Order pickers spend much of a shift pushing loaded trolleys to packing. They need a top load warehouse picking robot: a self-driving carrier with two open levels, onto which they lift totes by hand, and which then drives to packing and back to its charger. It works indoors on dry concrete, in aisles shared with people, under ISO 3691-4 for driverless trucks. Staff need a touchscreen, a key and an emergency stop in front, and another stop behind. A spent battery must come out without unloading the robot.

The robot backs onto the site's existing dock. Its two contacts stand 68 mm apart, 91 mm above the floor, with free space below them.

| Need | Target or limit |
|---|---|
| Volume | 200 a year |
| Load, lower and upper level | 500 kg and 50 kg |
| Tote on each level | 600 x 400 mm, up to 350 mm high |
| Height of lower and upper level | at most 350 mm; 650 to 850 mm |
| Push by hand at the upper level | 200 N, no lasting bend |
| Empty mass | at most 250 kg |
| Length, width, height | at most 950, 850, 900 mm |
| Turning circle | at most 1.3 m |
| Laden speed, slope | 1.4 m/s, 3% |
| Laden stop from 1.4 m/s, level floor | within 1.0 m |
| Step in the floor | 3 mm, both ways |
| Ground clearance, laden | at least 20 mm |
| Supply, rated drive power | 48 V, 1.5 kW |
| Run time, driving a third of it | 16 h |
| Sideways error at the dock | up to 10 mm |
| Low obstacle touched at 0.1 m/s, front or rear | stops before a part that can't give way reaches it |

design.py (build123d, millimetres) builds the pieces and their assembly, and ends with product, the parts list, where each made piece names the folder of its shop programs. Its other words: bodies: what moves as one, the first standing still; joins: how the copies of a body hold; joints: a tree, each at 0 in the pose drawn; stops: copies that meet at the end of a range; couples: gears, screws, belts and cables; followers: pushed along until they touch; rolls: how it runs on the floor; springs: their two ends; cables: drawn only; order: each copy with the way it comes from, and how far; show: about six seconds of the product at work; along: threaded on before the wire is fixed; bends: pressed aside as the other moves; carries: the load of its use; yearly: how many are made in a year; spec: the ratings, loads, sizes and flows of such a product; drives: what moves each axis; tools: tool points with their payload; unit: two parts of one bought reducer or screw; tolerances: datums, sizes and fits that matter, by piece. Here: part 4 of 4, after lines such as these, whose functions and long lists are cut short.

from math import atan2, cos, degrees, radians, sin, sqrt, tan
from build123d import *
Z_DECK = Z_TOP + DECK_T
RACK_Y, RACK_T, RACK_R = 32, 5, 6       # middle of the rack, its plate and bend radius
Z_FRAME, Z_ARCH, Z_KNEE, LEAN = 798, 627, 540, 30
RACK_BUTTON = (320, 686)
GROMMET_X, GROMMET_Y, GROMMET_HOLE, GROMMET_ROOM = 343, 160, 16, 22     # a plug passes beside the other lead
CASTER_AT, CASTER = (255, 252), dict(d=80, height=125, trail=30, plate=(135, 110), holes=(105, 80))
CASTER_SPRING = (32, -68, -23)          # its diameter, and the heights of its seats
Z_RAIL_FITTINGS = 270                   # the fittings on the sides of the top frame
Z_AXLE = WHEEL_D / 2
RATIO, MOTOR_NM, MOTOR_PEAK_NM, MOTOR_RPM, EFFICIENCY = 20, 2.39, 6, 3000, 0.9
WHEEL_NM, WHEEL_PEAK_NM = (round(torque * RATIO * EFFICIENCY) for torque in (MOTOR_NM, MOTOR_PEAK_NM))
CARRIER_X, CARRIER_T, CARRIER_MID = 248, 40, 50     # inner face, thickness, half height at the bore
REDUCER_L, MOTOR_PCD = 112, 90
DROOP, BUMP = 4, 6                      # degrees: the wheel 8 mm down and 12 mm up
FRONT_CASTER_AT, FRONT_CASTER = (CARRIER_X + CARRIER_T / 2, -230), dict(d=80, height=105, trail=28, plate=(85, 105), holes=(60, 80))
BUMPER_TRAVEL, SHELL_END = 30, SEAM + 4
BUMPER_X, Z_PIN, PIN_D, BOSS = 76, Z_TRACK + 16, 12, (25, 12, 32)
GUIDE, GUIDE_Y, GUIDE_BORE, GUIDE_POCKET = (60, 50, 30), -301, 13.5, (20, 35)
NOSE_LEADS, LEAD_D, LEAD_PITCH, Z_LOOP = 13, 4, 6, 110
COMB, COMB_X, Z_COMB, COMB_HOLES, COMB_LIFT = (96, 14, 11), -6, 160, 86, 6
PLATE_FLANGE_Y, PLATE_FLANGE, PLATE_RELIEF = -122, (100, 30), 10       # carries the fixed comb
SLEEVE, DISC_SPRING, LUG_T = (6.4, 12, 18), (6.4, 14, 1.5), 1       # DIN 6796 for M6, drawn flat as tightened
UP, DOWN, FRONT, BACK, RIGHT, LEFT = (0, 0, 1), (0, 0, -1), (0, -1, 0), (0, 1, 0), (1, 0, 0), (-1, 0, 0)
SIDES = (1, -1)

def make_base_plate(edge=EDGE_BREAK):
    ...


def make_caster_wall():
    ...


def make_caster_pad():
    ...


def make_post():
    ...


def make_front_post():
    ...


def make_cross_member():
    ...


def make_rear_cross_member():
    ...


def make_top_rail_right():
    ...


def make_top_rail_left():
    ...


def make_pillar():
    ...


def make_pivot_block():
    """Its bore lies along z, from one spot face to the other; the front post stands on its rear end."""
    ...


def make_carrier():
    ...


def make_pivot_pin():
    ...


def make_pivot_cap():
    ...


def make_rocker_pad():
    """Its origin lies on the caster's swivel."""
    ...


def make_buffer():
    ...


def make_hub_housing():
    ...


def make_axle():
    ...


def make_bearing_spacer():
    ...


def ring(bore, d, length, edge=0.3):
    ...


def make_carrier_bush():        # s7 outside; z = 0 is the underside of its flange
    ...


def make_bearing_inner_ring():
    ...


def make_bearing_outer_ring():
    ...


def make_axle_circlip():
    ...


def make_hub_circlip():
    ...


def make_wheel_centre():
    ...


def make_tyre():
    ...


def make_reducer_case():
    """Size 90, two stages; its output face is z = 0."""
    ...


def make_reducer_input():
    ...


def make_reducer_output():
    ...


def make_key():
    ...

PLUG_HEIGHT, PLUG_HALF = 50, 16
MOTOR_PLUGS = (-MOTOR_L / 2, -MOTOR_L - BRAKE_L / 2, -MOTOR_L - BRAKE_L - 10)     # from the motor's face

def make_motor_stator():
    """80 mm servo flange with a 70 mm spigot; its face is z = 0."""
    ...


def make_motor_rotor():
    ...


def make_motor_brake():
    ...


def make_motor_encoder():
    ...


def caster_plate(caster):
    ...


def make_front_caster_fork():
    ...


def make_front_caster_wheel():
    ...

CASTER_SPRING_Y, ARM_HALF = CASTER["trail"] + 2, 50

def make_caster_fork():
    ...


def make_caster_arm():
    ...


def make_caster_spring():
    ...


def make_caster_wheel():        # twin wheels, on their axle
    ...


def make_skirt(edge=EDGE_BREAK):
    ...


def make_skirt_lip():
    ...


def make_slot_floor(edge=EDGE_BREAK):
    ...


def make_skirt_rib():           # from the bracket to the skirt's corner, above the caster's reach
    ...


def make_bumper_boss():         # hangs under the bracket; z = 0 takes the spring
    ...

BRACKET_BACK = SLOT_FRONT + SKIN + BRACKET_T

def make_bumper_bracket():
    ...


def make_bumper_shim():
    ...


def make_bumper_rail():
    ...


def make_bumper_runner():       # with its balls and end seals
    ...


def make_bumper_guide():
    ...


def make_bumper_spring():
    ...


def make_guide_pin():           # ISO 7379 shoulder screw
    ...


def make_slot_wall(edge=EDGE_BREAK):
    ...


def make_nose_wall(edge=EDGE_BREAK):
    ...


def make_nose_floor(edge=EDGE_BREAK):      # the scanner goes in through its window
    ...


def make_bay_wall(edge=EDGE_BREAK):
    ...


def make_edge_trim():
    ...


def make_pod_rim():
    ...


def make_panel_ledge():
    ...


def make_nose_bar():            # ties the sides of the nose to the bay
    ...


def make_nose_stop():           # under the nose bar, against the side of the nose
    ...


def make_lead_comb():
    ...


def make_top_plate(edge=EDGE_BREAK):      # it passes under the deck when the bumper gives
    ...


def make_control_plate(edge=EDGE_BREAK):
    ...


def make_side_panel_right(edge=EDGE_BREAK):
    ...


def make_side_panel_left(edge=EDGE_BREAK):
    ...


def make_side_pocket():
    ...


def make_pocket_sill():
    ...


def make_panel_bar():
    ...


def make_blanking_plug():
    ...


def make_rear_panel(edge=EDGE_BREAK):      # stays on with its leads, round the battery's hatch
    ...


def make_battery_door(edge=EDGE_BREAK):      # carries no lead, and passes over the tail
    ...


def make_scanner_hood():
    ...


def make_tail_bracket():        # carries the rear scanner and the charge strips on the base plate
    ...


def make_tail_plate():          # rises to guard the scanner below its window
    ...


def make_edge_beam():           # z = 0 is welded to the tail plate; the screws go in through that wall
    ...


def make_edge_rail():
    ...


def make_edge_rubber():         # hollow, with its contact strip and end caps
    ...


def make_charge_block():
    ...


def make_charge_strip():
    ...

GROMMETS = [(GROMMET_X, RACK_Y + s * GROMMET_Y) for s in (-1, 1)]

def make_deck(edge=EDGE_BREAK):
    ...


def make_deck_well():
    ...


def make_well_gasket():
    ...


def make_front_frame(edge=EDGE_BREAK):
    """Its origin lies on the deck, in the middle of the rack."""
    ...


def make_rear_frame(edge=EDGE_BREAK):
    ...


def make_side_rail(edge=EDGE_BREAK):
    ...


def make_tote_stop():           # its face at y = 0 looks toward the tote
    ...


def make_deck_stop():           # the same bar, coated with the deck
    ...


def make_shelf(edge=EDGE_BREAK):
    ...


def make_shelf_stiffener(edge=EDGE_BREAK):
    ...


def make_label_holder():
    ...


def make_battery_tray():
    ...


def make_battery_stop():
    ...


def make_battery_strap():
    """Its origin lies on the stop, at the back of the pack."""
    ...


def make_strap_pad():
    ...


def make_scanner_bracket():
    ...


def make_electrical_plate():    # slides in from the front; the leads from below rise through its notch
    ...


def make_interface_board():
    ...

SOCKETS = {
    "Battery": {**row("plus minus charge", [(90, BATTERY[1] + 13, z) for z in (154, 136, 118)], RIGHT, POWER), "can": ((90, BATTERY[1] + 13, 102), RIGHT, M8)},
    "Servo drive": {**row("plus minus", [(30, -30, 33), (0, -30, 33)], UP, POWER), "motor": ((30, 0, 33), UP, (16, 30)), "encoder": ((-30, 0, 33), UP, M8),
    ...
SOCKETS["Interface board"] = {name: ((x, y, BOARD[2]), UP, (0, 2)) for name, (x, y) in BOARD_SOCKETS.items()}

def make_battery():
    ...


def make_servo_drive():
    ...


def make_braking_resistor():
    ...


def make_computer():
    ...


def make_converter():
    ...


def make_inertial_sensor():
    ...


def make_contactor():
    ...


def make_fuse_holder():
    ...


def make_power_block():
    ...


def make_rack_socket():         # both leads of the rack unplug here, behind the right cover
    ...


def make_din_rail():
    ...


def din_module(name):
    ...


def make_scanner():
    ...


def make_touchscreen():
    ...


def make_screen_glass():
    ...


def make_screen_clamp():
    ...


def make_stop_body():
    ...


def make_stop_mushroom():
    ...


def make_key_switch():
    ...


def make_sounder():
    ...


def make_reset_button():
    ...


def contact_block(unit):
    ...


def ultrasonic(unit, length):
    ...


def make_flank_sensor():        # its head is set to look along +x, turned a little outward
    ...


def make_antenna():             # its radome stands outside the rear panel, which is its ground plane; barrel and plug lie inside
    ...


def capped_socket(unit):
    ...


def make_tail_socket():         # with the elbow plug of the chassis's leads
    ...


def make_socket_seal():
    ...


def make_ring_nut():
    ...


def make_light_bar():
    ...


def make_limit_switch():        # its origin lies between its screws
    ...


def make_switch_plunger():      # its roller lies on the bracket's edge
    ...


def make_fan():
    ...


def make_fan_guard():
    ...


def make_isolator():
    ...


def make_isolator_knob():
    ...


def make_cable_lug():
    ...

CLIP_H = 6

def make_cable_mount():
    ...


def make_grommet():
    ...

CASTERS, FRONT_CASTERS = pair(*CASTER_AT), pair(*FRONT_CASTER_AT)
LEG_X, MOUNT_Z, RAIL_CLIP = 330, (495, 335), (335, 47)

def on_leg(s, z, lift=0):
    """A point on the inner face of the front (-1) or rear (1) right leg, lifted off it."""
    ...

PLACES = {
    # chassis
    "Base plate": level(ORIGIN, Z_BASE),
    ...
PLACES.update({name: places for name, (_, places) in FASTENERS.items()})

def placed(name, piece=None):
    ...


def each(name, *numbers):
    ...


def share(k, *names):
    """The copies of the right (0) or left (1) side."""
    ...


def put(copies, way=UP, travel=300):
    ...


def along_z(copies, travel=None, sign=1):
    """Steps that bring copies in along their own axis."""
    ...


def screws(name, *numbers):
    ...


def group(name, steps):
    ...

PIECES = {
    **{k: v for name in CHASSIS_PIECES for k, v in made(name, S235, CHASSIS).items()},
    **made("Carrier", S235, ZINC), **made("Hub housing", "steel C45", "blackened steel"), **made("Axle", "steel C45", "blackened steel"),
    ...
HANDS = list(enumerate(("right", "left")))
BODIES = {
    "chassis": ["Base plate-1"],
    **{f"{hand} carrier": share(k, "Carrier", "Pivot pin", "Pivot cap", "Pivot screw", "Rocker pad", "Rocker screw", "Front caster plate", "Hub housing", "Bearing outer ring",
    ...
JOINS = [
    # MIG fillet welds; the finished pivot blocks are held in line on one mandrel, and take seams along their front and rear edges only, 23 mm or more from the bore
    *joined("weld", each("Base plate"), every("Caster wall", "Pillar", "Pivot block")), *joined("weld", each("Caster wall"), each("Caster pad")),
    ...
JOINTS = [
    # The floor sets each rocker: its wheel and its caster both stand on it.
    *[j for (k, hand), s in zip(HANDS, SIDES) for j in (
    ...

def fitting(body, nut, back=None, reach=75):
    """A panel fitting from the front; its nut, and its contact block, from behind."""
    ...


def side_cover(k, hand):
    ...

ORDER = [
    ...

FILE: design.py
    group("shelf", [put(each("Shelf")), put(each("Shelf stiffener"), DOWN, 50), put(each("Tote stop", 3, 4, 5, 6), UP, 30)]), put(["@shelf"], UP, 100), *screws("Shelf washer"), *screws("Shelf screw"),
    *[{"put": share(k, "Shelf nut"), "path": [[0, 16 * s, 0], [0, 0, -40]]} for k, s in enumerate(SIDES)],
    *[step for n in (2, 3) for step in fitting(each("Stop body", n) + each("Stop mushroom", n), n + 1, each("Stop contacts", n))], *along_z(each("Label holder")),
    *side_cover(*HANDS[0]), *side_cover(*HANDS[1]), *screws("Side screw"),
]


def socket(name):
    """The end of the plug in "Unit.socket" or "Unit-2.socket", and the way out of it."""
    copy, port = name.split(".")
    unit, _, number = copy.partition("-")
    place, (point, way, (_, length)) = PLACES[unit][int(number or 1) - 1], SOCKETS[unit][port]
    mouth, ahead = [(place * Location(Vector(point) + Vector(way) * reach)).position for reach in (length, length + 1)]
    return mouth, ahead - mouth


def drawn(d, colour, stations):
    return {"d": d, "finish": f"{colour} rubber", "through": [[body, *[[round(v, 3) + 0 for v in vector] for vector in pair]] for body, *pair in stations]}


def cable(start, end, d, colour, *corners, riding=0):
    """Runs straight from corner to corner, and rounds each; the first so many ride with the bumper."""
    (first, out), (last, back) = socket(start), socket(end)
    points, stations = [first, *map(Vector, corners), last], [("bumper" if riding else "chassis", first, out)]
    for k, (a, b, c) in enumerate(zip(points, points[1:], points[2:])):
        before, after = (b - a).normalized(), (c - b).normalized()
        reach = CABLE_BEND * d * tan(radians(before.get_angle(after)) / 2)
        for point, way in ((b - before * reach, before), (b + after * reach, after)):
            if (point - stations[-1][1]).dot(way) > 2 and (point - last).length > 2:
                stations.append(("bumper" if k < riding else "chassis", point, way))
    return drawn(d, colour, [*stations, ("chassis", last, -back)])


def nose_lead(start, end, colour, way, ahead, z_down, z_up, behind):
    """Over the corners ahead, down through its way in the bumper's comb, round the loop that takes up the stroke, and up through the fixed comb."""
    x, near, far = COMB_X + (way - (NOSE_LEADS + 1) / 2) * LEAD_PITCH, BRACKET_BACK + COMB_LIFT, PLATE_FLANGE_Y - COMB_LIFT
    return cable(start, end, LEAD_D, colour, *ahead, (x, near, z_down), (x, near, Z_LOOP), (x, far, Z_LOOP), (x, far, z_up), *behind, riding=len(ahead) + 2)


def motor_cable(k, hand, port, d, colour, along):
    """From a plug of the rocking motor, over a loop of slack, down to its drive."""
    plug, (mouth, _) = Vector(SIDES[k] * (CARRIER_X - REDUCER_L + along), -PLUG_HALF, Z_AXLE + PLUG_HEIGHT), socket(f"Servo drive-{k + 1}.{port}")
    top = Vector(mouth.X, mouth.Y + MOTOR_LOOP, Z_MOTOR_LOOP)
    return drawn(d, colour, [(f"{hand} carrier", plug, FRONT), ("chassis", top, FRONT), ("chassis", (mouth.X, mouth.Y, Z_MOTOR_LOOP - MOTOR_LOOP), DOWN), ("chassis", mouth, DOWN)])


def down_leg(s):
    """From the stop button of the front (-1) or rear (1) frame, through the clips on its right leg."""
    y, knee = socket(f"Stop contacts-{3 if s > 0 else 2}.lead")[0].Y, on_leg(s, Z_KNEE + 2, CLIP_H)
    return (RACK_BUTTON[0], y, 632), (LEG_X, knee[1], 590), knee, on_leg(s, Z_RAIL_WIRE + 6 * (s < 0), CLIP_H)


CABLE_BEND, MOTOR_LOOP, Z_MOTOR_LOOP = 3.8, 42, 158
Z_RAIL_WIRE, DIVE_Y = Z_DECK + RACK_T + CLIP_H, GROMMETS[0][1]
MOTOR_LEADS = [("motor", 10, "orange", MOTOR_PLUGS[0]), ("brake", 4, "black", MOTOR_PLUGS[1]), ("encoder", 5, "green", MOTOR_PLUGS[2])]
# Both rack leads dive through the front grommet to their sockets; the rear grommet is a spare.
FRONT_LEG = [*down_leg(-1), (GROMMET_X, DIVE_Y - 2, 326), (GROMMET_X, DIVE_Y - 2, Z_RAIL_FITTINGS - 7)]
REAR_LEG = [*down_leg(1), *[(x, y, Z_RAIL_WIRE) for x, y in ((RAIL_CLIP[0], 150), (RAIL_CLIP[0], 25), (352, -10), (332, -50), (GROMMET_X, -88))],
            (GROMMET_X, DIVE_Y + 2, 333), (GROMMET_X, DIVE_Y + 2, Z_RAIL_FITTINGS + 7)]
CABLES = [
    *[motor_cable(k, hand, *lead) for k, hand in HANDS for lead in MOTOR_LEADS],
    cable("Stop contacts-2.lead", "Rack socket.front", 4, "dark grey", *FRONT_LEG),
    cable("Stop contacts-3.lead", "Rack socket.rear", 4, "dark grey", *REAR_LEG),
    # 48 V
    cable("Battery.plus", "Fuse holder.in", 6, "red", (133, 298, 198), (160, 298, 240), (220, 298, 240), (235, 278, 240), (313, 278, 240)),
    cable("Fuse holder.out", "Isolator.in", 6, "red", (313, 222, 227), (264, 222, 227)),
    cable("Isolator.out", "Power block.plus", 6, "red", (240, 243, 227)),
    cable("Battery.minus", "Power block.minus", 6, "black", (213, 298, 180), (213, 298, 234), (213, 243, 234)),
    cable("Power block.main", "Contactor-1.in", 6, "red", (222, 139, 147), (222, 139, 243), (-222, 139, 243)),
    cable("Contactor-1.out1", "Servo drive-1.plus", 5, "red", (-212, 103, 159), (-212, 40, 159), (133, 40, 159), (133, -163, 159), (133, -163, 123), (122, -163, 108)),
    cable("Contactor-1.out2", "Servo drive-2.plus", 5, "red", (-232, 103, 156), (-232, -9, 156), (-135, -9, 156), (-135, -103, 156), (-135, -103, 126),
          (-122, -103, 111)),
    cable("Power block.minus1", "Servo drive-1.minus", 5, "black", (268, 96, 147), (177, 96, 147), (177, 24, 147), (177, 9, 159), (177, -163, 159),
          (92, -163, 159)),
    cable("Power block.minus2", "Servo drive-2.minus", 5, "black", (268, 45, 168), (-81, 45, 168), (-81, -103, 168), (-81, -103, 126), (-92, -103, 111)),
    cable("Power block.charge", "Contactor-2.in", 5, "red", (212, 96, 168), (212, 96, 210), (212, 139, 210), (212, 139, 144), (222, 139, 132)),
    cable("Cable lug-1.barrel", "Tail socket.strip1", 5, "red", (-62.3, 366.4, 91), (-62.3, 324.4, 79.2)),
    cable("Cable lug-2.barrel", "Tail socket.strip2", 5, "black", (5.7, 366.4, 91), (5.7, 335.6, 79.2)),
    cable("Tail socket.plus", "Contactor-2.out1", 5, "red", (104, 330, 104), (104, 324, 116), (104, 324, 143), (188, 324, 143), (188, 103, 143), (232, 103, 143)),
    cable("Tail socket.minus", "Power block.strip", 5, "black", (113, 330, 224), (170, 330, 224), (170, 207, 224), (213, 207, 224)),
    cable("Charge socket.lead", "Battery.charge", 5, "dark grey", (188.5, 290, 228), (188.5, 290, 162), (158, 290, 162), (146, 298, 162)),
    cable("Power block.converter", "Converter.in", 5, "dark grey", (245, 84, 168), (170, 84, 168), (170, 84, 246), (170, 8, 246)),
    cable("Braking resistor.lead", "Servo drive-1.resistor", 4, "white", (0, -100, 137), (57, -100, 137), (57, -163, 137), (57, -163, 107), (62, -163, 95)),
    # 24 V
    cable("Converter.out", "Terminal block.in", 5, "blue", (130, 8, 234), (130, 20, 249), (130, 20, 279), (87, 20, 279)),
    cable("Terminal block.computer", "Computer.power", 4, "blue", (33, 20, 279), (-270, 20, 279), (-270, 147, 279), (-270, 147, 155)),
    cable("Terminal block.safety", "Safety controller.power", 3, "blue", (33, -10, 265), (3, -10, 265), (-12, -34, 265), (-35, -34, 265), (-35, -4, 265)),
    nose_lead("Touchscreen.power", "Terminal block.screen", "blue", 7, [(30, -240.9, 240.8), (30, -222, 240.8), (-6, -222, 240.8)], 215, 243, [(-6, -32, 243),
              (-6, -32, 279), (27, -32, 279), (42, -10, 279), (69, -10, 279)]),
    cable("Terminal block.board", "Interface board.power", 3, "blue", (87, -10, 267), (161, -10, 267), (161, -10, 216), (161, -89, 216)),
    cable("Terminal block.switch", "Ethernet switch.power", 3, "blue", (69, 20, 270), (39, 20, 270), (30, 6, 270), (-124, 6, 270)),
    cable("Terminal block.wifi", "Wifi client.power", 3, "blue", (51, 20, 258), (51, 15, 267), (51, 15, 288), (-120, 15, 288), (-129, -4, 288), (-172, -4, 288)),
    cable("Terminal block.module", "Module socket.lead", 4, "blue", (51, -10, 276), (-20, -10, 276), (-20, -10, 240), (-20, -51, 240), (-20, -63, 228),
          (-20, -122, 228)),
    nose_lead("Key contacts.remote", "Converter.remote", "blue", 10, [(113, -200, 240.8)], 240.8, 201, [(12, -110, 213), (12, -110, 243), (150, -110, 243),
              (150, -16, 243)]),
    # safety circuit
    nose_lead("Stop contacts-1.lead", "Safety controller.stop1", "yellow", 3, [(-106, -222, 232.8), (-106, -200, 232.8)], 232.8, 183, [(-30, -143, 195),
              (-30, -143, 223.5), (-66, -143, 223.5), (-66, -83, 223.5), (-53, -71, 223.5)]),
    cable("Rack socket.lead", "Safety controller.rack", 4, "yellow", (343, -62, 223.5), (343, -99, 223.5), (10, -99, 223.5)),
    nose_lead("Key contacts.lead", "Safety controller.key", "yellow", 11, [(99, -222, 232.8), (99, -200, 232.8)], 232.8, 186, [(18, -134, 198), (18, -134, 223.5),
              (18, -104, 223.5), (-11, -86, 223.5)]),
    cable("Reset contacts.lead", "Safety controller.reset", 3, "yellow", (-183, 264, 227), (-183, 255, 246), (-183, 192, 246), (-174, 183, 246),
          (-174, 150, 246), (-174, 141, 267), (-174, 26, 267), (-71, 26, 267)),
    cable("Limit switch-1.lead", "Safety controller.bumper1", 4, "yellow", (108, -276, 126), (108, -141, 126), (36, -141, 126), (36, -141, 199.5), (36, -81, 199.5),
          (-26, -81, 199.5)),
    cable("Limit switch-2.lead", "Safety controller.bumper2", 4, "yellow", (-108, -276, 126), (-108, -111, 126), (-108, -111, 186), (-44, -111, 186), (-44, -84, 186),
          (-44, -72, 199.5)),
    nose_lead("Scanner-1.lead", "Safety controller.front", "yellow", 1, [(-75, -276, 121), (-75, -200, 121), (-75, -200, 184)], 184, 223.5, [(-42, -83, 223.5),
              (-32, -71, 223.5)]),
    cable("Scanner-2.lead", "Safety controller.rear", 4, "yellow", (93, 316, 121), (93, 316, 246), (162, 316, 246), (162, 147, 246), (-35, 147, 246),
          (-35, 147, 282), (-35, 26, 282)),
    cable("Side sensor-1.lead", "Safety controller.side1", 4, "yellow", (135, 20, 270), (126, -4, 270), (1, -4, 270)),
    cable("Side sensor-2.lead", "Safety controller.side2", 4, "yellow", (-129, 20, 270), (-120, -4, 270), (-71, -4, 270)),
    cable("Flank sensor-1.lead", "Safety controller.flank1", 4, "yellow", (248, -13, 263), (236, -4, 263), (137, -4, 263), (125, -4, 278), (-17, -4, 278)),
    cable("Flank sensor-2.lead", "Safety controller.flank2", 4, "yellow", (-245, -13, 263), (-233, -13, 275), (-92, -13, 275), (-80, -4, 275), (-53, -4, 275)),
    cable("Edge rail.lead", "Tail socket.edge", 4, "yellow", (0, 330, 51), (24, 330, 51), (46, 330, 69.5)),
    cable("Tail socket.safety", "Safety controller.edge", 4, "yellow", (95, 330, 230), (161, 330, 230), (161, 26, 230), (161, 26, 281), (-53, 26, 281)),
    cable("Charge socket.pilot", "Safety controller.charger", 3, "yellow", (199, 56, 228), (199, 56, 267), (-17, 56, 267), (-17, 26, 267)),
    cable("Safety controller.sto1", "Servo drive-1.sto", 4, "yellow", (10, -69, 199.5), (10, -81, 206), (10, -99, 206), (43, -120, 206), (43, -150, 206),
          (43, -150, 119), (43, -103, 119), (92, -103, 119)),
    cable("Safety controller.sto2", "Servo drive-2.sto", 4, "yellow", (-80, -163, 199.5), (-80, -163, 111), (-92, -163, 99)),
    cable("Servo drive-1.speed", "Safety controller.speed1", 4, "yellow", (62, -103, 102), (44, -103, 114), (44, -103, 144), (44, -139, 144), (44, -139, 195),
          (44, -103, 195), (-8, -103, 195), (-8, -79, 195), (-8, -70, 199.5)),
    cable("Servo drive-2.speed", "Safety controller.speed2", 4, "yellow", (-62, -163, 199.5)),
    cable("Safety controller.coil", "Contactor-1.coil", 3, "yellow", (1, 26, 273), (1, 121, 273), (-222, 121, 273)),
    # data
    cable("Computer.lan", "Ethernet switch.computer", 4, "green", (-250, -108, 175), (-250, -108, 223.5), (-143, -108, 223.5)),
    cable("Ethernet switch.wifi", "Wifi client.lan", 4, "green", (-143, -102, 199.5), (-207, -102, 199.5), (-207, -102, 234), (-172, -102, 234),
          (-172, -102, 199.5)),
    cable("Safety controller.lan", "Ethernet switch.safety", 4, "green", (-80, -132, 223.5), (-117, -132, 223.5), (-117, -105, 223.5), (-105, -93, 223.5)),
    cable("Antenna.lead", "Wifi client.antenna", 3, "black", (192, 192, 165), (192, 192, 213), (180, 192, 222), (180, 192, 246), (180, 147, 246),
          (180, 147, 288), (-117, 147, 288), (-117, 15, 288), (-172, 15, 288), (-172, 15, 267), (-172, 24, 258)),
    nose_lead("Scanner-1.lan", "Ethernet switch.front", "green", 13, [(66, -276, 121), (66, -200, 121), (66, -200, 184)], 184, 199.5, [(30, -164, 199.5),
              (-124, -164, 199.5)]),
    cable("Scanner-2.lan", "Ethernet switch.rear", 4, "green", (-150, 316, 121), (-150, 316, 246), (-150, 277, 246), (-192, 277, 246), (-192, 147, 246),
          (-192, 138, 216), (-192, -111, 216), (-156, -111, 216), (-147, -111, 223.5), (-124, -111, 223.5)),
    cable("Computer.imu", "Inertial sensor.usb", 3, "black", (-210, 129, 175), (-210, 129, 243), (-150, 129, 243), (-150, -132, 243)),
    nose_lead("Touchscreen.data", "Computer.screen", "green", 6, [(-30, -223, 247.4)], 247, 189, [(-12, -53, 189), (-210, -53, 189), (-210, 127, 189),
              (-210, 127, 151)]),
    cable("Computer.can", "Interface board.computer", 4, "purple", (-230, 102, 151), (-230, 93, 183), (-230, -54, 183), (89, -54, 183), (89, -54, 219),
          (89, -89, 219)),
    cable("Battery.can", "Interface board.battery", 4, "purple", (154, 298, 146), (154, 73, 146), (154, 73, 206), (154, 37, 206), (107, 37, 206), (107, -89, 206)),
    cable("Interface board.drive1", "Servo drive-1.can", 4, "purple", (122.8, -155, 216), (122.8, -103, 216), (204, -103, 216), (204, -103, 108),
          (122, -103, 108)),
    cable("Interface board.drive2", "Servo drive-2.can", 4, "purple", (109.2, -155, 214), (109.2, -119, 214), (-122, -119, 214), (-122, -170, 214), (-122, -170, 109),
          (-122, -163, 97)),
    # sensors and loads of the interface board
    nose_lead("Sonar-1.lead", "Interface board.sonar1", "grey", 9, [(169.5, -200, 246)], 246, 222, [(33, -155, 222), (136.2, -155, 222)]),
    nose_lead("Sonar-2.lead", "Interface board.sonar2", "grey", 8, [(282, -259.3, 246), (273, -200, 254)], 254, 228, [(27, -155, 228), (149.8, -155, 228)]),
    nose_lead("Sonar-3.lead", "Interface board.sonar3", "grey", 4, [(-169.5, -200, 246)], 246, 216, [(3, -155, 216), (95.8, -155, 216)]),
    nose_lead("Sonar-4.lead", "Interface board.sonar4", "grey", 5, [(-282, -259.3, 246), (-273, -200, 254)], 254, 210, [(9, -155, 210), (82.2, -155, 210)]),
    nose_lead("Light bar-1.lead", "Interface board.light1", "grey", 12, [(267.5, -147.8, 150), (267.5, -147.8, 213), (215, -200, 213)], 213, 234, [(51, -155, 234),
              (163.2, -155, 234)]),
    nose_lead("Light bar-2.lead", "Interface board.light2", "grey", 2, [(-267.5, -147.8, 150), (-267.5, -147.8, 213), (-215, -200, 213)], 213, 204, [(-9, -155, 204),
              (68.8, -155, 204)]),
    cable("Fan.lead", "Interface board.fan", 3, "grey", (-174, 325, 195), (-174, 294, 195), (-174, 294, 246), (-228, 294, 246), (-228, 111, 246),
          (-156, 111, 246), (-156, -89, 246), (-156, -89, 216), (71, -89, 216)),
    cable("Sounder base.lead", "Interface board.sounder", 3, "grey", (-183, 192, 160), (-183, 192, 198), (-210, 192, 204), (-210, 192, 246), (-210, 147, 246),
          (-210, 147, 213), (-156, 147, 213), (-156, 45, 213), (108, 45, 213), (108, -48, 213), (125, -57, 213), (125, -89, 213)),
    cable("Interface board.coil", "Isolator.aux1", 3, "grey", (143, -89, 209), (143, -53, 209), (276, -53, 209)),
    cable("Isolator.aux2", "Contactor-2.coil", 3, "grey", (276, 121, 197), (222, 121, 197)),
]

if __name__ == "__main__":
    assembly = Compound(children=[
        *placed("Base plate", make_base_plate()),  # Base plate
        *placed("Caster wall", make_caster_wall()),  # Caster wall
        *placed("Caster pad", make_caster_pad()),  # Caster pad
        *placed("Pillar", make_pillar()),  # Pillar
        *placed("Pivot block", make_pivot_block()),  # Pivot block
        *placed("Front post", make_front_post()),  # Front post
        *placed("Post", make_post()),  # Post
        *placed("Top rail right", make_top_rail_right()),  # Top rail right
        *placed("Top rail left", make_top_rail_left()),  # Top rail left
        *placed("Cross member", make_cross_member()),  # Cross member
        *placed("Rear cross member", make_rear_cross_member()),  # Rear cross member
        *placed("Carrier", make_carrier()),  # Carrier
        *placed("Carrier bush", make_carrier_bush()),  # Carrier bush
        *placed("Pivot pin", make_pivot_pin()),  # Pivot pin
        *placed("Pivot cap", make_pivot_cap()),  # Pivot cap
        *placed("Buffer", make_buffer()),  # Buffer
        *placed("Rocker pad", make_rocker_pad()),  # Rocker pad
        *placed("Front caster plate", caster_plate(FRONT_CASTER)),  # Front caster plate
        *placed("Front caster fork", make_front_caster_fork()),  # Front caster fork
        *placed("Front caster wheel", make_front_caster_wheel()),  # Front caster wheel
        *placed("Hub housing", make_hub_housing()),  # Hub housing
        *placed("Axle", make_axle()),  # Axle
        *placed("Bearing spacer", make_bearing_spacer()),  # Bearing spacer
        *placed("Bearing inner ring", make_bearing_inner_ring()),  # Bearing inner ring
        *placed("Bearing outer ring", make_bearing_outer_ring()),  # Bearing outer ring
        *placed("Axle circlip", make_axle_circlip()),  # Axle circlip
        *placed("Hub circlip", make_hub_circlip()),  # Hub circlip
        *placed("Wheel centre", make_wheel_centre()),  # Wheel centre
        *placed("Tyre", make_tyre()),  # Tyre
        *placed("Reducer case", make_reducer_case()),  # Reducer case
        *placed("Reducer input", make_reducer_input()),  # Reducer input
        *placed("Reducer output", make_reducer_output()),  # Reducer output
        *placed("Key", make_key()),  # Key
        *placed("Motor stator", make_motor_stator()),  # Motor stator
        *placed("Motor rotor", make_motor_rotor()),  # Motor rotor
        *placed("Motor brake", make_motor_brake()),  # Motor brake
        *placed("Motor encoder", make_motor_encoder()),  # Motor encoder
        *placed("Caster plate", caster_plate(CASTER)),  # Caster plate
        *placed("Caster fork", make_caster_fork()),  # Caster fork
        *placed("Caster arm", make_caster_arm()),  # Caster arm
        *placed("Caster spring", make_caster_spring()),  # Caster spring
        *placed("Caster wheel", make_caster_wheel()),  # Caster wheel
        *placed("Skirt lip", make_skirt_lip()),  # Skirt lip
        *placed("Skirt", make_skirt()),  # Skirt
        *placed("Slot floor", make_slot_floor()),  # Slot floor
        *placed("Skirt rib", make_skirt_rib()),  # Skirt rib
        *placed("Bumper bracket", make_bumper_bracket()),  # Bumper bracket
        *placed("Bumper boss", make_bumper_boss()),  # Bumper boss
        *placed("Bumper shim", make_bumper_shim()),  # Bumper shim
        *placed("Bumper rail", make_bumper_rail()),  # Bumper rail
        *placed("Bumper runner", make_bumper_runner()),  # Bumper runner
        *placed("Bumper guide", make_bumper_guide()),  # Bumper guide
        *placed("Bumper spring", make_bumper_spring()),  # Bumper spring
        *placed("Guide pin", make_guide_pin()),  # Guide pin
        *placed("Limit switch", make_limit_switch()),  # Limit switch
        *placed("Switch plunger", make_switch_plunger()),  # Switch plunger
        *placed("Slot wall", make_slot_wall()),  # Slot wall
        *placed("Light bar", make_light_bar()),  # Light bar
        *placed("Nose wall", make_nose_wall()),  # Nose wall
        *placed("Nose floor", make_nose_floor()),  # Nose floor
        *placed("Bay wall", make_bay_wall()),  # Bay wall
        *placed("Edge trim", make_edge_trim()),  # Edge trim
        *placed("Pod rim", make_pod_rim()),  # Pod rim
        *placed("Nose bar", make_nose_bar()),  # Nose bar
        *placed("Nose stop", make_nose_stop()),  # Nose stop
        *placed("Lead comb", make_lead_comb()),  # Lead comb
        *placed("Panel ledge", make_panel_ledge()),  # Panel ledge
        *placed("Top plate", make_top_plate()),  # Top plate
        *placed("Control plate", make_control_plate()),  # Control plate
        *placed("Touchscreen", make_touchscreen()),  # Touchscreen
        *placed("Screen glass", make_screen_glass()),  # Screen glass
        *placed("Screen clamp", make_screen_clamp()),  # Screen clamp
        *placed("Stop body", make_stop_body()),  # Stop body
        *placed("Stop mushroom", make_stop_mushroom()),  # Stop mushroom
        *placed("Stop contacts", contact_block("Stop contacts")),  # Stop contacts
        *placed("Key switch", make_key_switch()),  # Key switch
        *placed("Key contacts", contact_block("Key contacts")),  # Key contacts
        *placed("Sonar", ultrasonic("Sonar", 45)),  # Sonar
        *placed("Ring nut", make_ring_nut()),  # Ring nut
        *placed("Scanner bracket", make_scanner_bracket()),  # Scanner bracket
        *placed("Scanner", make_scanner()),  # Scanner
        *placed("Side panel right", make_side_panel_right()),  # Side panel right
        *placed("Side panel left", make_side_panel_left()),  # Side panel left
        *placed("Side pocket", make_side_pocket()),  # Side pocket
        *placed("Pocket sill", make_pocket_sill()),  # Pocket sill
        *placed("Panel bar", make_panel_bar()),  # Panel bar
        *placed("Blanking plug", make_blanking_plug()),  # Blanking plug
        *placed("Side sensor", ultrasonic("Side sensor", 50)),  # Side sensor
        *placed("Flank sensor", make_flank_sensor()),  # Flank sensor
        *placed("Rack socket", make_rack_socket()),  # Rack socket
        *placed("Rear panel", make_rear_panel()),  # Rear panel
        *placed("Fan", make_fan()),  # Fan
        *placed("Fan guard", make_fan_guard()),  # Fan guard
        *placed("Isolator", make_isolator()),  # Isolator
        *placed("Isolator knob", make_isolator_knob()),  # Isolator knob
        *placed("Antenna", make_antenna()),  # Antenna
        *placed("Sounder", make_sounder()),  # Sounder
        *placed("Sounder base", contact_block("Sounder base")),  # Sounder base
        *placed("Reset button", make_reset_button()),  # Reset button
        *placed("Reset contacts", contact_block("Reset contacts")),  # Reset contacts
        *placed("Charge socket", capped_socket("Charge socket")),  # Charge socket
        *placed("Battery door", make_battery_door()),  # Battery door
        *placed("Scanner hood", make_scanner_hood()),  # Scanner hood
        *placed("Tail bracket", make_tail_bracket()),  # Tail bracket
        *placed("Tail plate", make_tail_plate()),  # Tail plate
        *placed("Edge beam", make_edge_beam()),  # Edge beam
        *placed("Edge rail", make_edge_rail()),  # Edge rail
        *placed("Edge rubber", make_edge_rubber()),  # Edge rubber
        *placed("Tail socket", make_tail_socket()),  # Tail socket
        *placed("Terminal sleeve", ring(*SLEEVE)),  # Terminal sleeve
        *placed("Cable lug", make_cable_lug()),  # Cable lug
        *placed("Disc spring", ring(*DISC_SPRING)),  # Disc spring
        *placed("Charge block", make_charge_block()),  # Charge block
        *placed("Charge strip", make_charge_strip()),  # Charge strip
        *placed("Deck", make_deck()),  # Deck
        *placed("Deck well", make_deck_well()),  # Deck well
        *placed("Well gasket", make_well_gasket()),  # Well gasket
        *placed("Socket seal", make_socket_seal()),  # Socket seal
        *placed("Module socket", capped_socket("Module socket")),  # Module socket
        *placed("Front frame", make_front_frame()),  # Front frame
        *placed("Rear frame", make_rear_frame()),  # Rear frame
        *placed("Side rail", make_side_rail()),  # Side rail
        *placed("Deck stop", make_deck_stop()),  # Deck stop
        *placed("Tote stop", make_tote_stop()),  # Tote stop
        *placed("Shelf", make_shelf()),  # Shelf
        *placed("Shelf stiffener", make_shelf_stiffener()),  # Shelf stiffener
        *placed("Label holder", make_label_holder()),  # Label holder
        *placed("Grommet", make_grommet()),  # Grommet
        *placed("Cable mount", make_cable_mount()),  # Cable mount
        *placed("Battery tray", make_battery_tray()),  # Battery tray
        *placed("Battery", make_battery()),  # Battery
        *placed("Battery stop", make_battery_stop()),  # Battery stop

        *placed("Battery strap", make_battery_strap()),  # Battery strap
        *placed("Strap pad", make_strap_pad()),  # Strap pad
        *placed("Servo drive", make_servo_drive()),  # Servo drive
        *placed("Braking resistor", make_braking_resistor()),  # Braking resistor
        *placed("Electrical plate", make_electrical_plate()),  # Electrical plate
        *placed("DIN rail", make_din_rail()),  # DIN rail
        *placed("Interface board", make_interface_board()),  # Interface board
        *placed("Converter", make_converter()),  # Converter
        *placed("Inertial sensor", make_inertial_sensor()),  # Inertial sensor
        *placed("Contactor", make_contactor()),  # Contactor
        *placed("Computer", make_computer()),  # Computer
        *placed("Power block", make_power_block()),  # Power block
        *placed("Fuse holder", make_fuse_holder()),  # Fuse holder
        *placed("Wifi client", din_module("Wifi client")),  # Wifi client
        *placed("Ethernet switch", din_module("Ethernet switch")),  # Ethernet switch
        *placed("Safety controller", din_module("Safety controller")),  # Safety controller
        *placed("Terminal block", din_module("Terminal block")),  # Terminal block
        *placed("Hub screw"),  # Hub screw
        *placed("Motor screw"),  # Motor screw
        *placed("Wheel screw"),  # Wheel screw
        *placed("Pivot screw"),  # Pivot screw
        *placed("Rocker screw"),  # Rocker screw
        *placed("Caster screw"),  # Caster screw
        *placed("Guide screw"),  # Guide screw
        *placed("Rail screw"),  # Rail screw
        *placed("Runner screw"),  # Runner screw
        *placed("Switch screw"),  # Switch screw
        *placed("Comb screw"),  # Comb screw
        *placed("Light nut"),  # Light nut
        *placed("Light screw"),  # Light screw
        *placed("Top plate screw"),  # Top plate screw
        *placed("Panel screw"),  # Panel screw
        *placed("Clamp screw"),  # Clamp screw
        *placed("Bracket screw"),  # Bracket screw
        *placed("Scanner screw"),  # Scanner screw
        *placed("Side screw"),  # Side screw
        *placed("Flank nut"),  # Flank nut
        *placed("Rear screw"),  # Rear screw
        *placed("Door screw"),  # Door screw
        *placed("Tail screw"),  # Tail screw
        *placed("Socket screw"),  # Socket screw
        *placed("Fan screw"),  # Fan screw
        *placed("Fan nut"),  # Fan nut
        *placed("Isolator screw"),  # Isolator screw
        *placed("Block screw"),  # Block screw
        *placed("Block nut"),  # Block nut
        *placed("Strip washer"),  # Strip washer
        *placed("Strip screw"),  # Strip screw
        *placed("Terminal screw"),  # Terminal screw
        *placed("Edge screw"),  # Edge screw
        *placed("Tail dowel"),  # Tail dowel
        *placed("Well screw"),  # Well screw
        *placed("Deck screw"),  # Deck screw
        *placed("Rack screw"),  # Rack screw
        *placed("Shelf washer"),  # Shelf washer
        *placed("Shelf screw"),  # Shelf screw
        *placed("Shelf nut"),  # Shelf nut
        *placed("Tray screw"),  # Tray screw
        *placed("Stop screw"),  # Stop screw
        *placed("Drive screw"),  # Drive screw
        *placed("Chassis screw"),  # Chassis screw
        *placed("Plate screw"),  # Plate screw
        *placed("Plate nut"),  # Plate nut
        *placed("Unit screw"),  # Unit screw
        *placed("Board standoff"),  # Board standoff
        *placed("Board screw"),  # Board screw
    ])

product = {
    "name": "Top load warehouse picking robot",
    "yearly": 200,
    "pieces": PIECES,
    "bodies": BODIES,
    "joins": JOINS,
    "tolerances": {"together": [["Base plate", "Tail bracket"]]},
    "joints": JOINTS,
    # The buffers give a few mm more under a hard bump
    "stops": [{"joint": f"{hand} suspension", "at": at, "between": share(k, "Carrier") + each("Buffer", n + k)} for k, hand in HANDS for at, n in ((BUMP, 1), (-DROOP, 3))]
    + [{"joint": f"caster spring {k + 1}", "at": 0, "between": share(k, "Caster arm", "Caster fork")} for k, _ in HANDS]
    + [{"joint": "bumper", "at": 0, "between": ["Guide pin-1", "Bumper guide-1"]}, {"joint": "bumper", "at": BUMPER_TRAVEL, "between": ["Bumper boss-1", "Bumper guide-1"]}],
    "couples": [{"follows": f"{hand} rotor", "drive": f"{hand} wheel", "ratio": RATIO, "between": share(k, "Reducer input", "Reducer output"), "unit": True} for k, hand in HANDS],
    "followers": [{"joint": f"{hand} bumper switch", "between": share(k, "Switch plunger") + each("Bumper bracket"), "toward": -1} for k, hand in HANDS],
    "springs": [{"copy": f"Bumper spring-{n}", "from": ["chassis", [s * BUMPER_X, GUIDE_Y + GUIDE_POCKET[1], Z_PIN]], "to": ["bumper", [s * BUMPER_X, GUIDE_Y - BUMPER_TRAVEL, Z_PIN]]}
                for n, s in enumerate(SIDES, 1)]
    + [{"copy": f"Caster spring-{n}", "from": [f"caster fork {n}", [x, y + CASTER_SPRING_Y, CASTER["height"] + CASTER_SPRING[2]]],
        "to": [f"caster arm {n}", [x, y + CASTER_SPRING_Y, CASTER["height"] + CASTER_SPRING[1]]]} for n, (x, y) in enumerate(CASTERS, 1)],
    "bends": [[f"Buffer-{5 + k}", f"Nose stop-{1 + k}"] for k, _ in HANDS],
    "drives": [{"joint": f"{hand} wheel", "by": share(k, "Motor stator", "Motor rotor"), "rated": WHEEL_NM, "peak": WHEEL_PEAK_NM,
                "speed": MOTOR_RPM * 6 / RATIO, "brake": True} for k, hand in HANDS],
    "rolls": {"along": list(FRONT), "wheels": [[f"{hand} wheel", f"Tyre-{k + 1}"] for k, hand in HANDS] + [[f"caster roll {n}", *BODIES[f"caster wheel {n}"]] for n in range(1, 5)]},
    "tools": [{"on": "Deck-1", "at": [0, RACK_Y, Z_DECK], "payload_kg": 500}],
    "carries": [{"on": ["Deck-1"], "newtons": 4905}, {"on": ["Shelf-1"], "newtons": 490}],
    # Rails
    #   48 V, 63 A: battery - fuse - isolator - power block, in 10 mm2. Contactor-1 feeds both drives (20 A each, 60 A peak, 6 mm2);
    #     Contactor-2 puts the charge strips on the block, through the tail socket (30 A, 6 mm2, fused 40 A); the converter takes 6 A (fused 10 A).
    #     The charge socket goes to the pack's own charge port (15 A, 2 x 2.5 mm2, fused 20 A), which the BMS opens only to a charger.
    #     With the isolator off the pack can be charged or woken, and the block is dead: the coil of Contactor-2 runs through the isolator's auxiliary contact.
    #     Both poles float, clear of the chassis.
    #   24 V, 10 A: converter - fused terminal block - computer, safety controller, screen, switch, Wi-Fi, top socket, interface board.
    #     The key's first position turns the converter off, by its remote lead.
    #   5 V, 0.5 A: made on the interface board, for its controller and CAN transceiver.
    # Drivers and inputs
    #   Motor, brake and encoder of each wheel: the motor, brake and encoder sockets of its servo drive, by the three motor leads.
    #   Braking resistor: chopper of Servo drive-1, on the common 48 V link.
    #   Three stop buttons, key, reset button, both bumper switches, the safety edge, both scanners, the side and flank sensors, and the pilot contacts
    #     of the charge socket: safety controller, by the yellow leads; the rack's two buttons through the rack socket, the edge through the tail socket.
    #     Bumper and edge drop Contactor-1 and take the torque off both drives (sto1, sto2); the brakes then close until the reset is pressed.
    #     The torque also stays off while a charger is plugged in or the tail is unplugged.
    #     A stop button or a sensor's field calls a ramped stop of 1.2 m/s2 first, and the torque goes when the wheels stand or the ramp is missed.
    #     The sto leads also carry 24 V for the drives' logic and brakes; the key's third position lifts the brakes for pushing by hand.
    #   Speed and direction of each wheel: the drive repeats its encoder to the safety controller (speed1, speed2), which picks the scanners' fields by them,
    #     and arms the side and flank sensors in turns. The front field is never cut back, and counts from the rack's stop button.
    #     The rear one is cut back for docking only below 0.1 m/s; from there the laden robot stops in 17 of the edge's 33 mm, with 50 ms of delay.
    #   Scanner data, safety controller, computer and Wi-Fi: Ethernet switch, by the green leads. Screen and inertial sensor: computer.
    #   Drives, battery BMS and computer: CAN through the interface board, by the purple leads; each of its four CAN sockets has a TVS array.
    #     The board's supply, CAN and other sockets are of three series that don't mate: JST VH, PH and XH.
    #   Sonars: analogue inputs of the interface board. Light bars, fan, sounder and the coil of Contactor-2: its outputs, by the grey leads.
    "cables": CABLES,
    "order": ORDER,
    "show": [{"move": {"roll": 1200}, "seconds": 2.2}, {"light": True, "move": {"bumper": BUMPER_TRAVEL}, "seconds": 0.6},
             {"move": {"bumper": 0, "roll": 1100, **{f"caster swivel {n}": 180 for n in range(1, 5)}}, "seconds": 1}, {"move": {"roll": 0}, "seconds": 2.2}],
    "spec": {"grams": 250000, "volts": 48, "watts": 1500, "run_hours": 16,
             "loads": [{"joint": "right wheel", "newton_metres": WHEEL_PEAK_NM}, {"joint": "left wheel", "newton_metres": WHEEL_PEAK_NM}]},
}
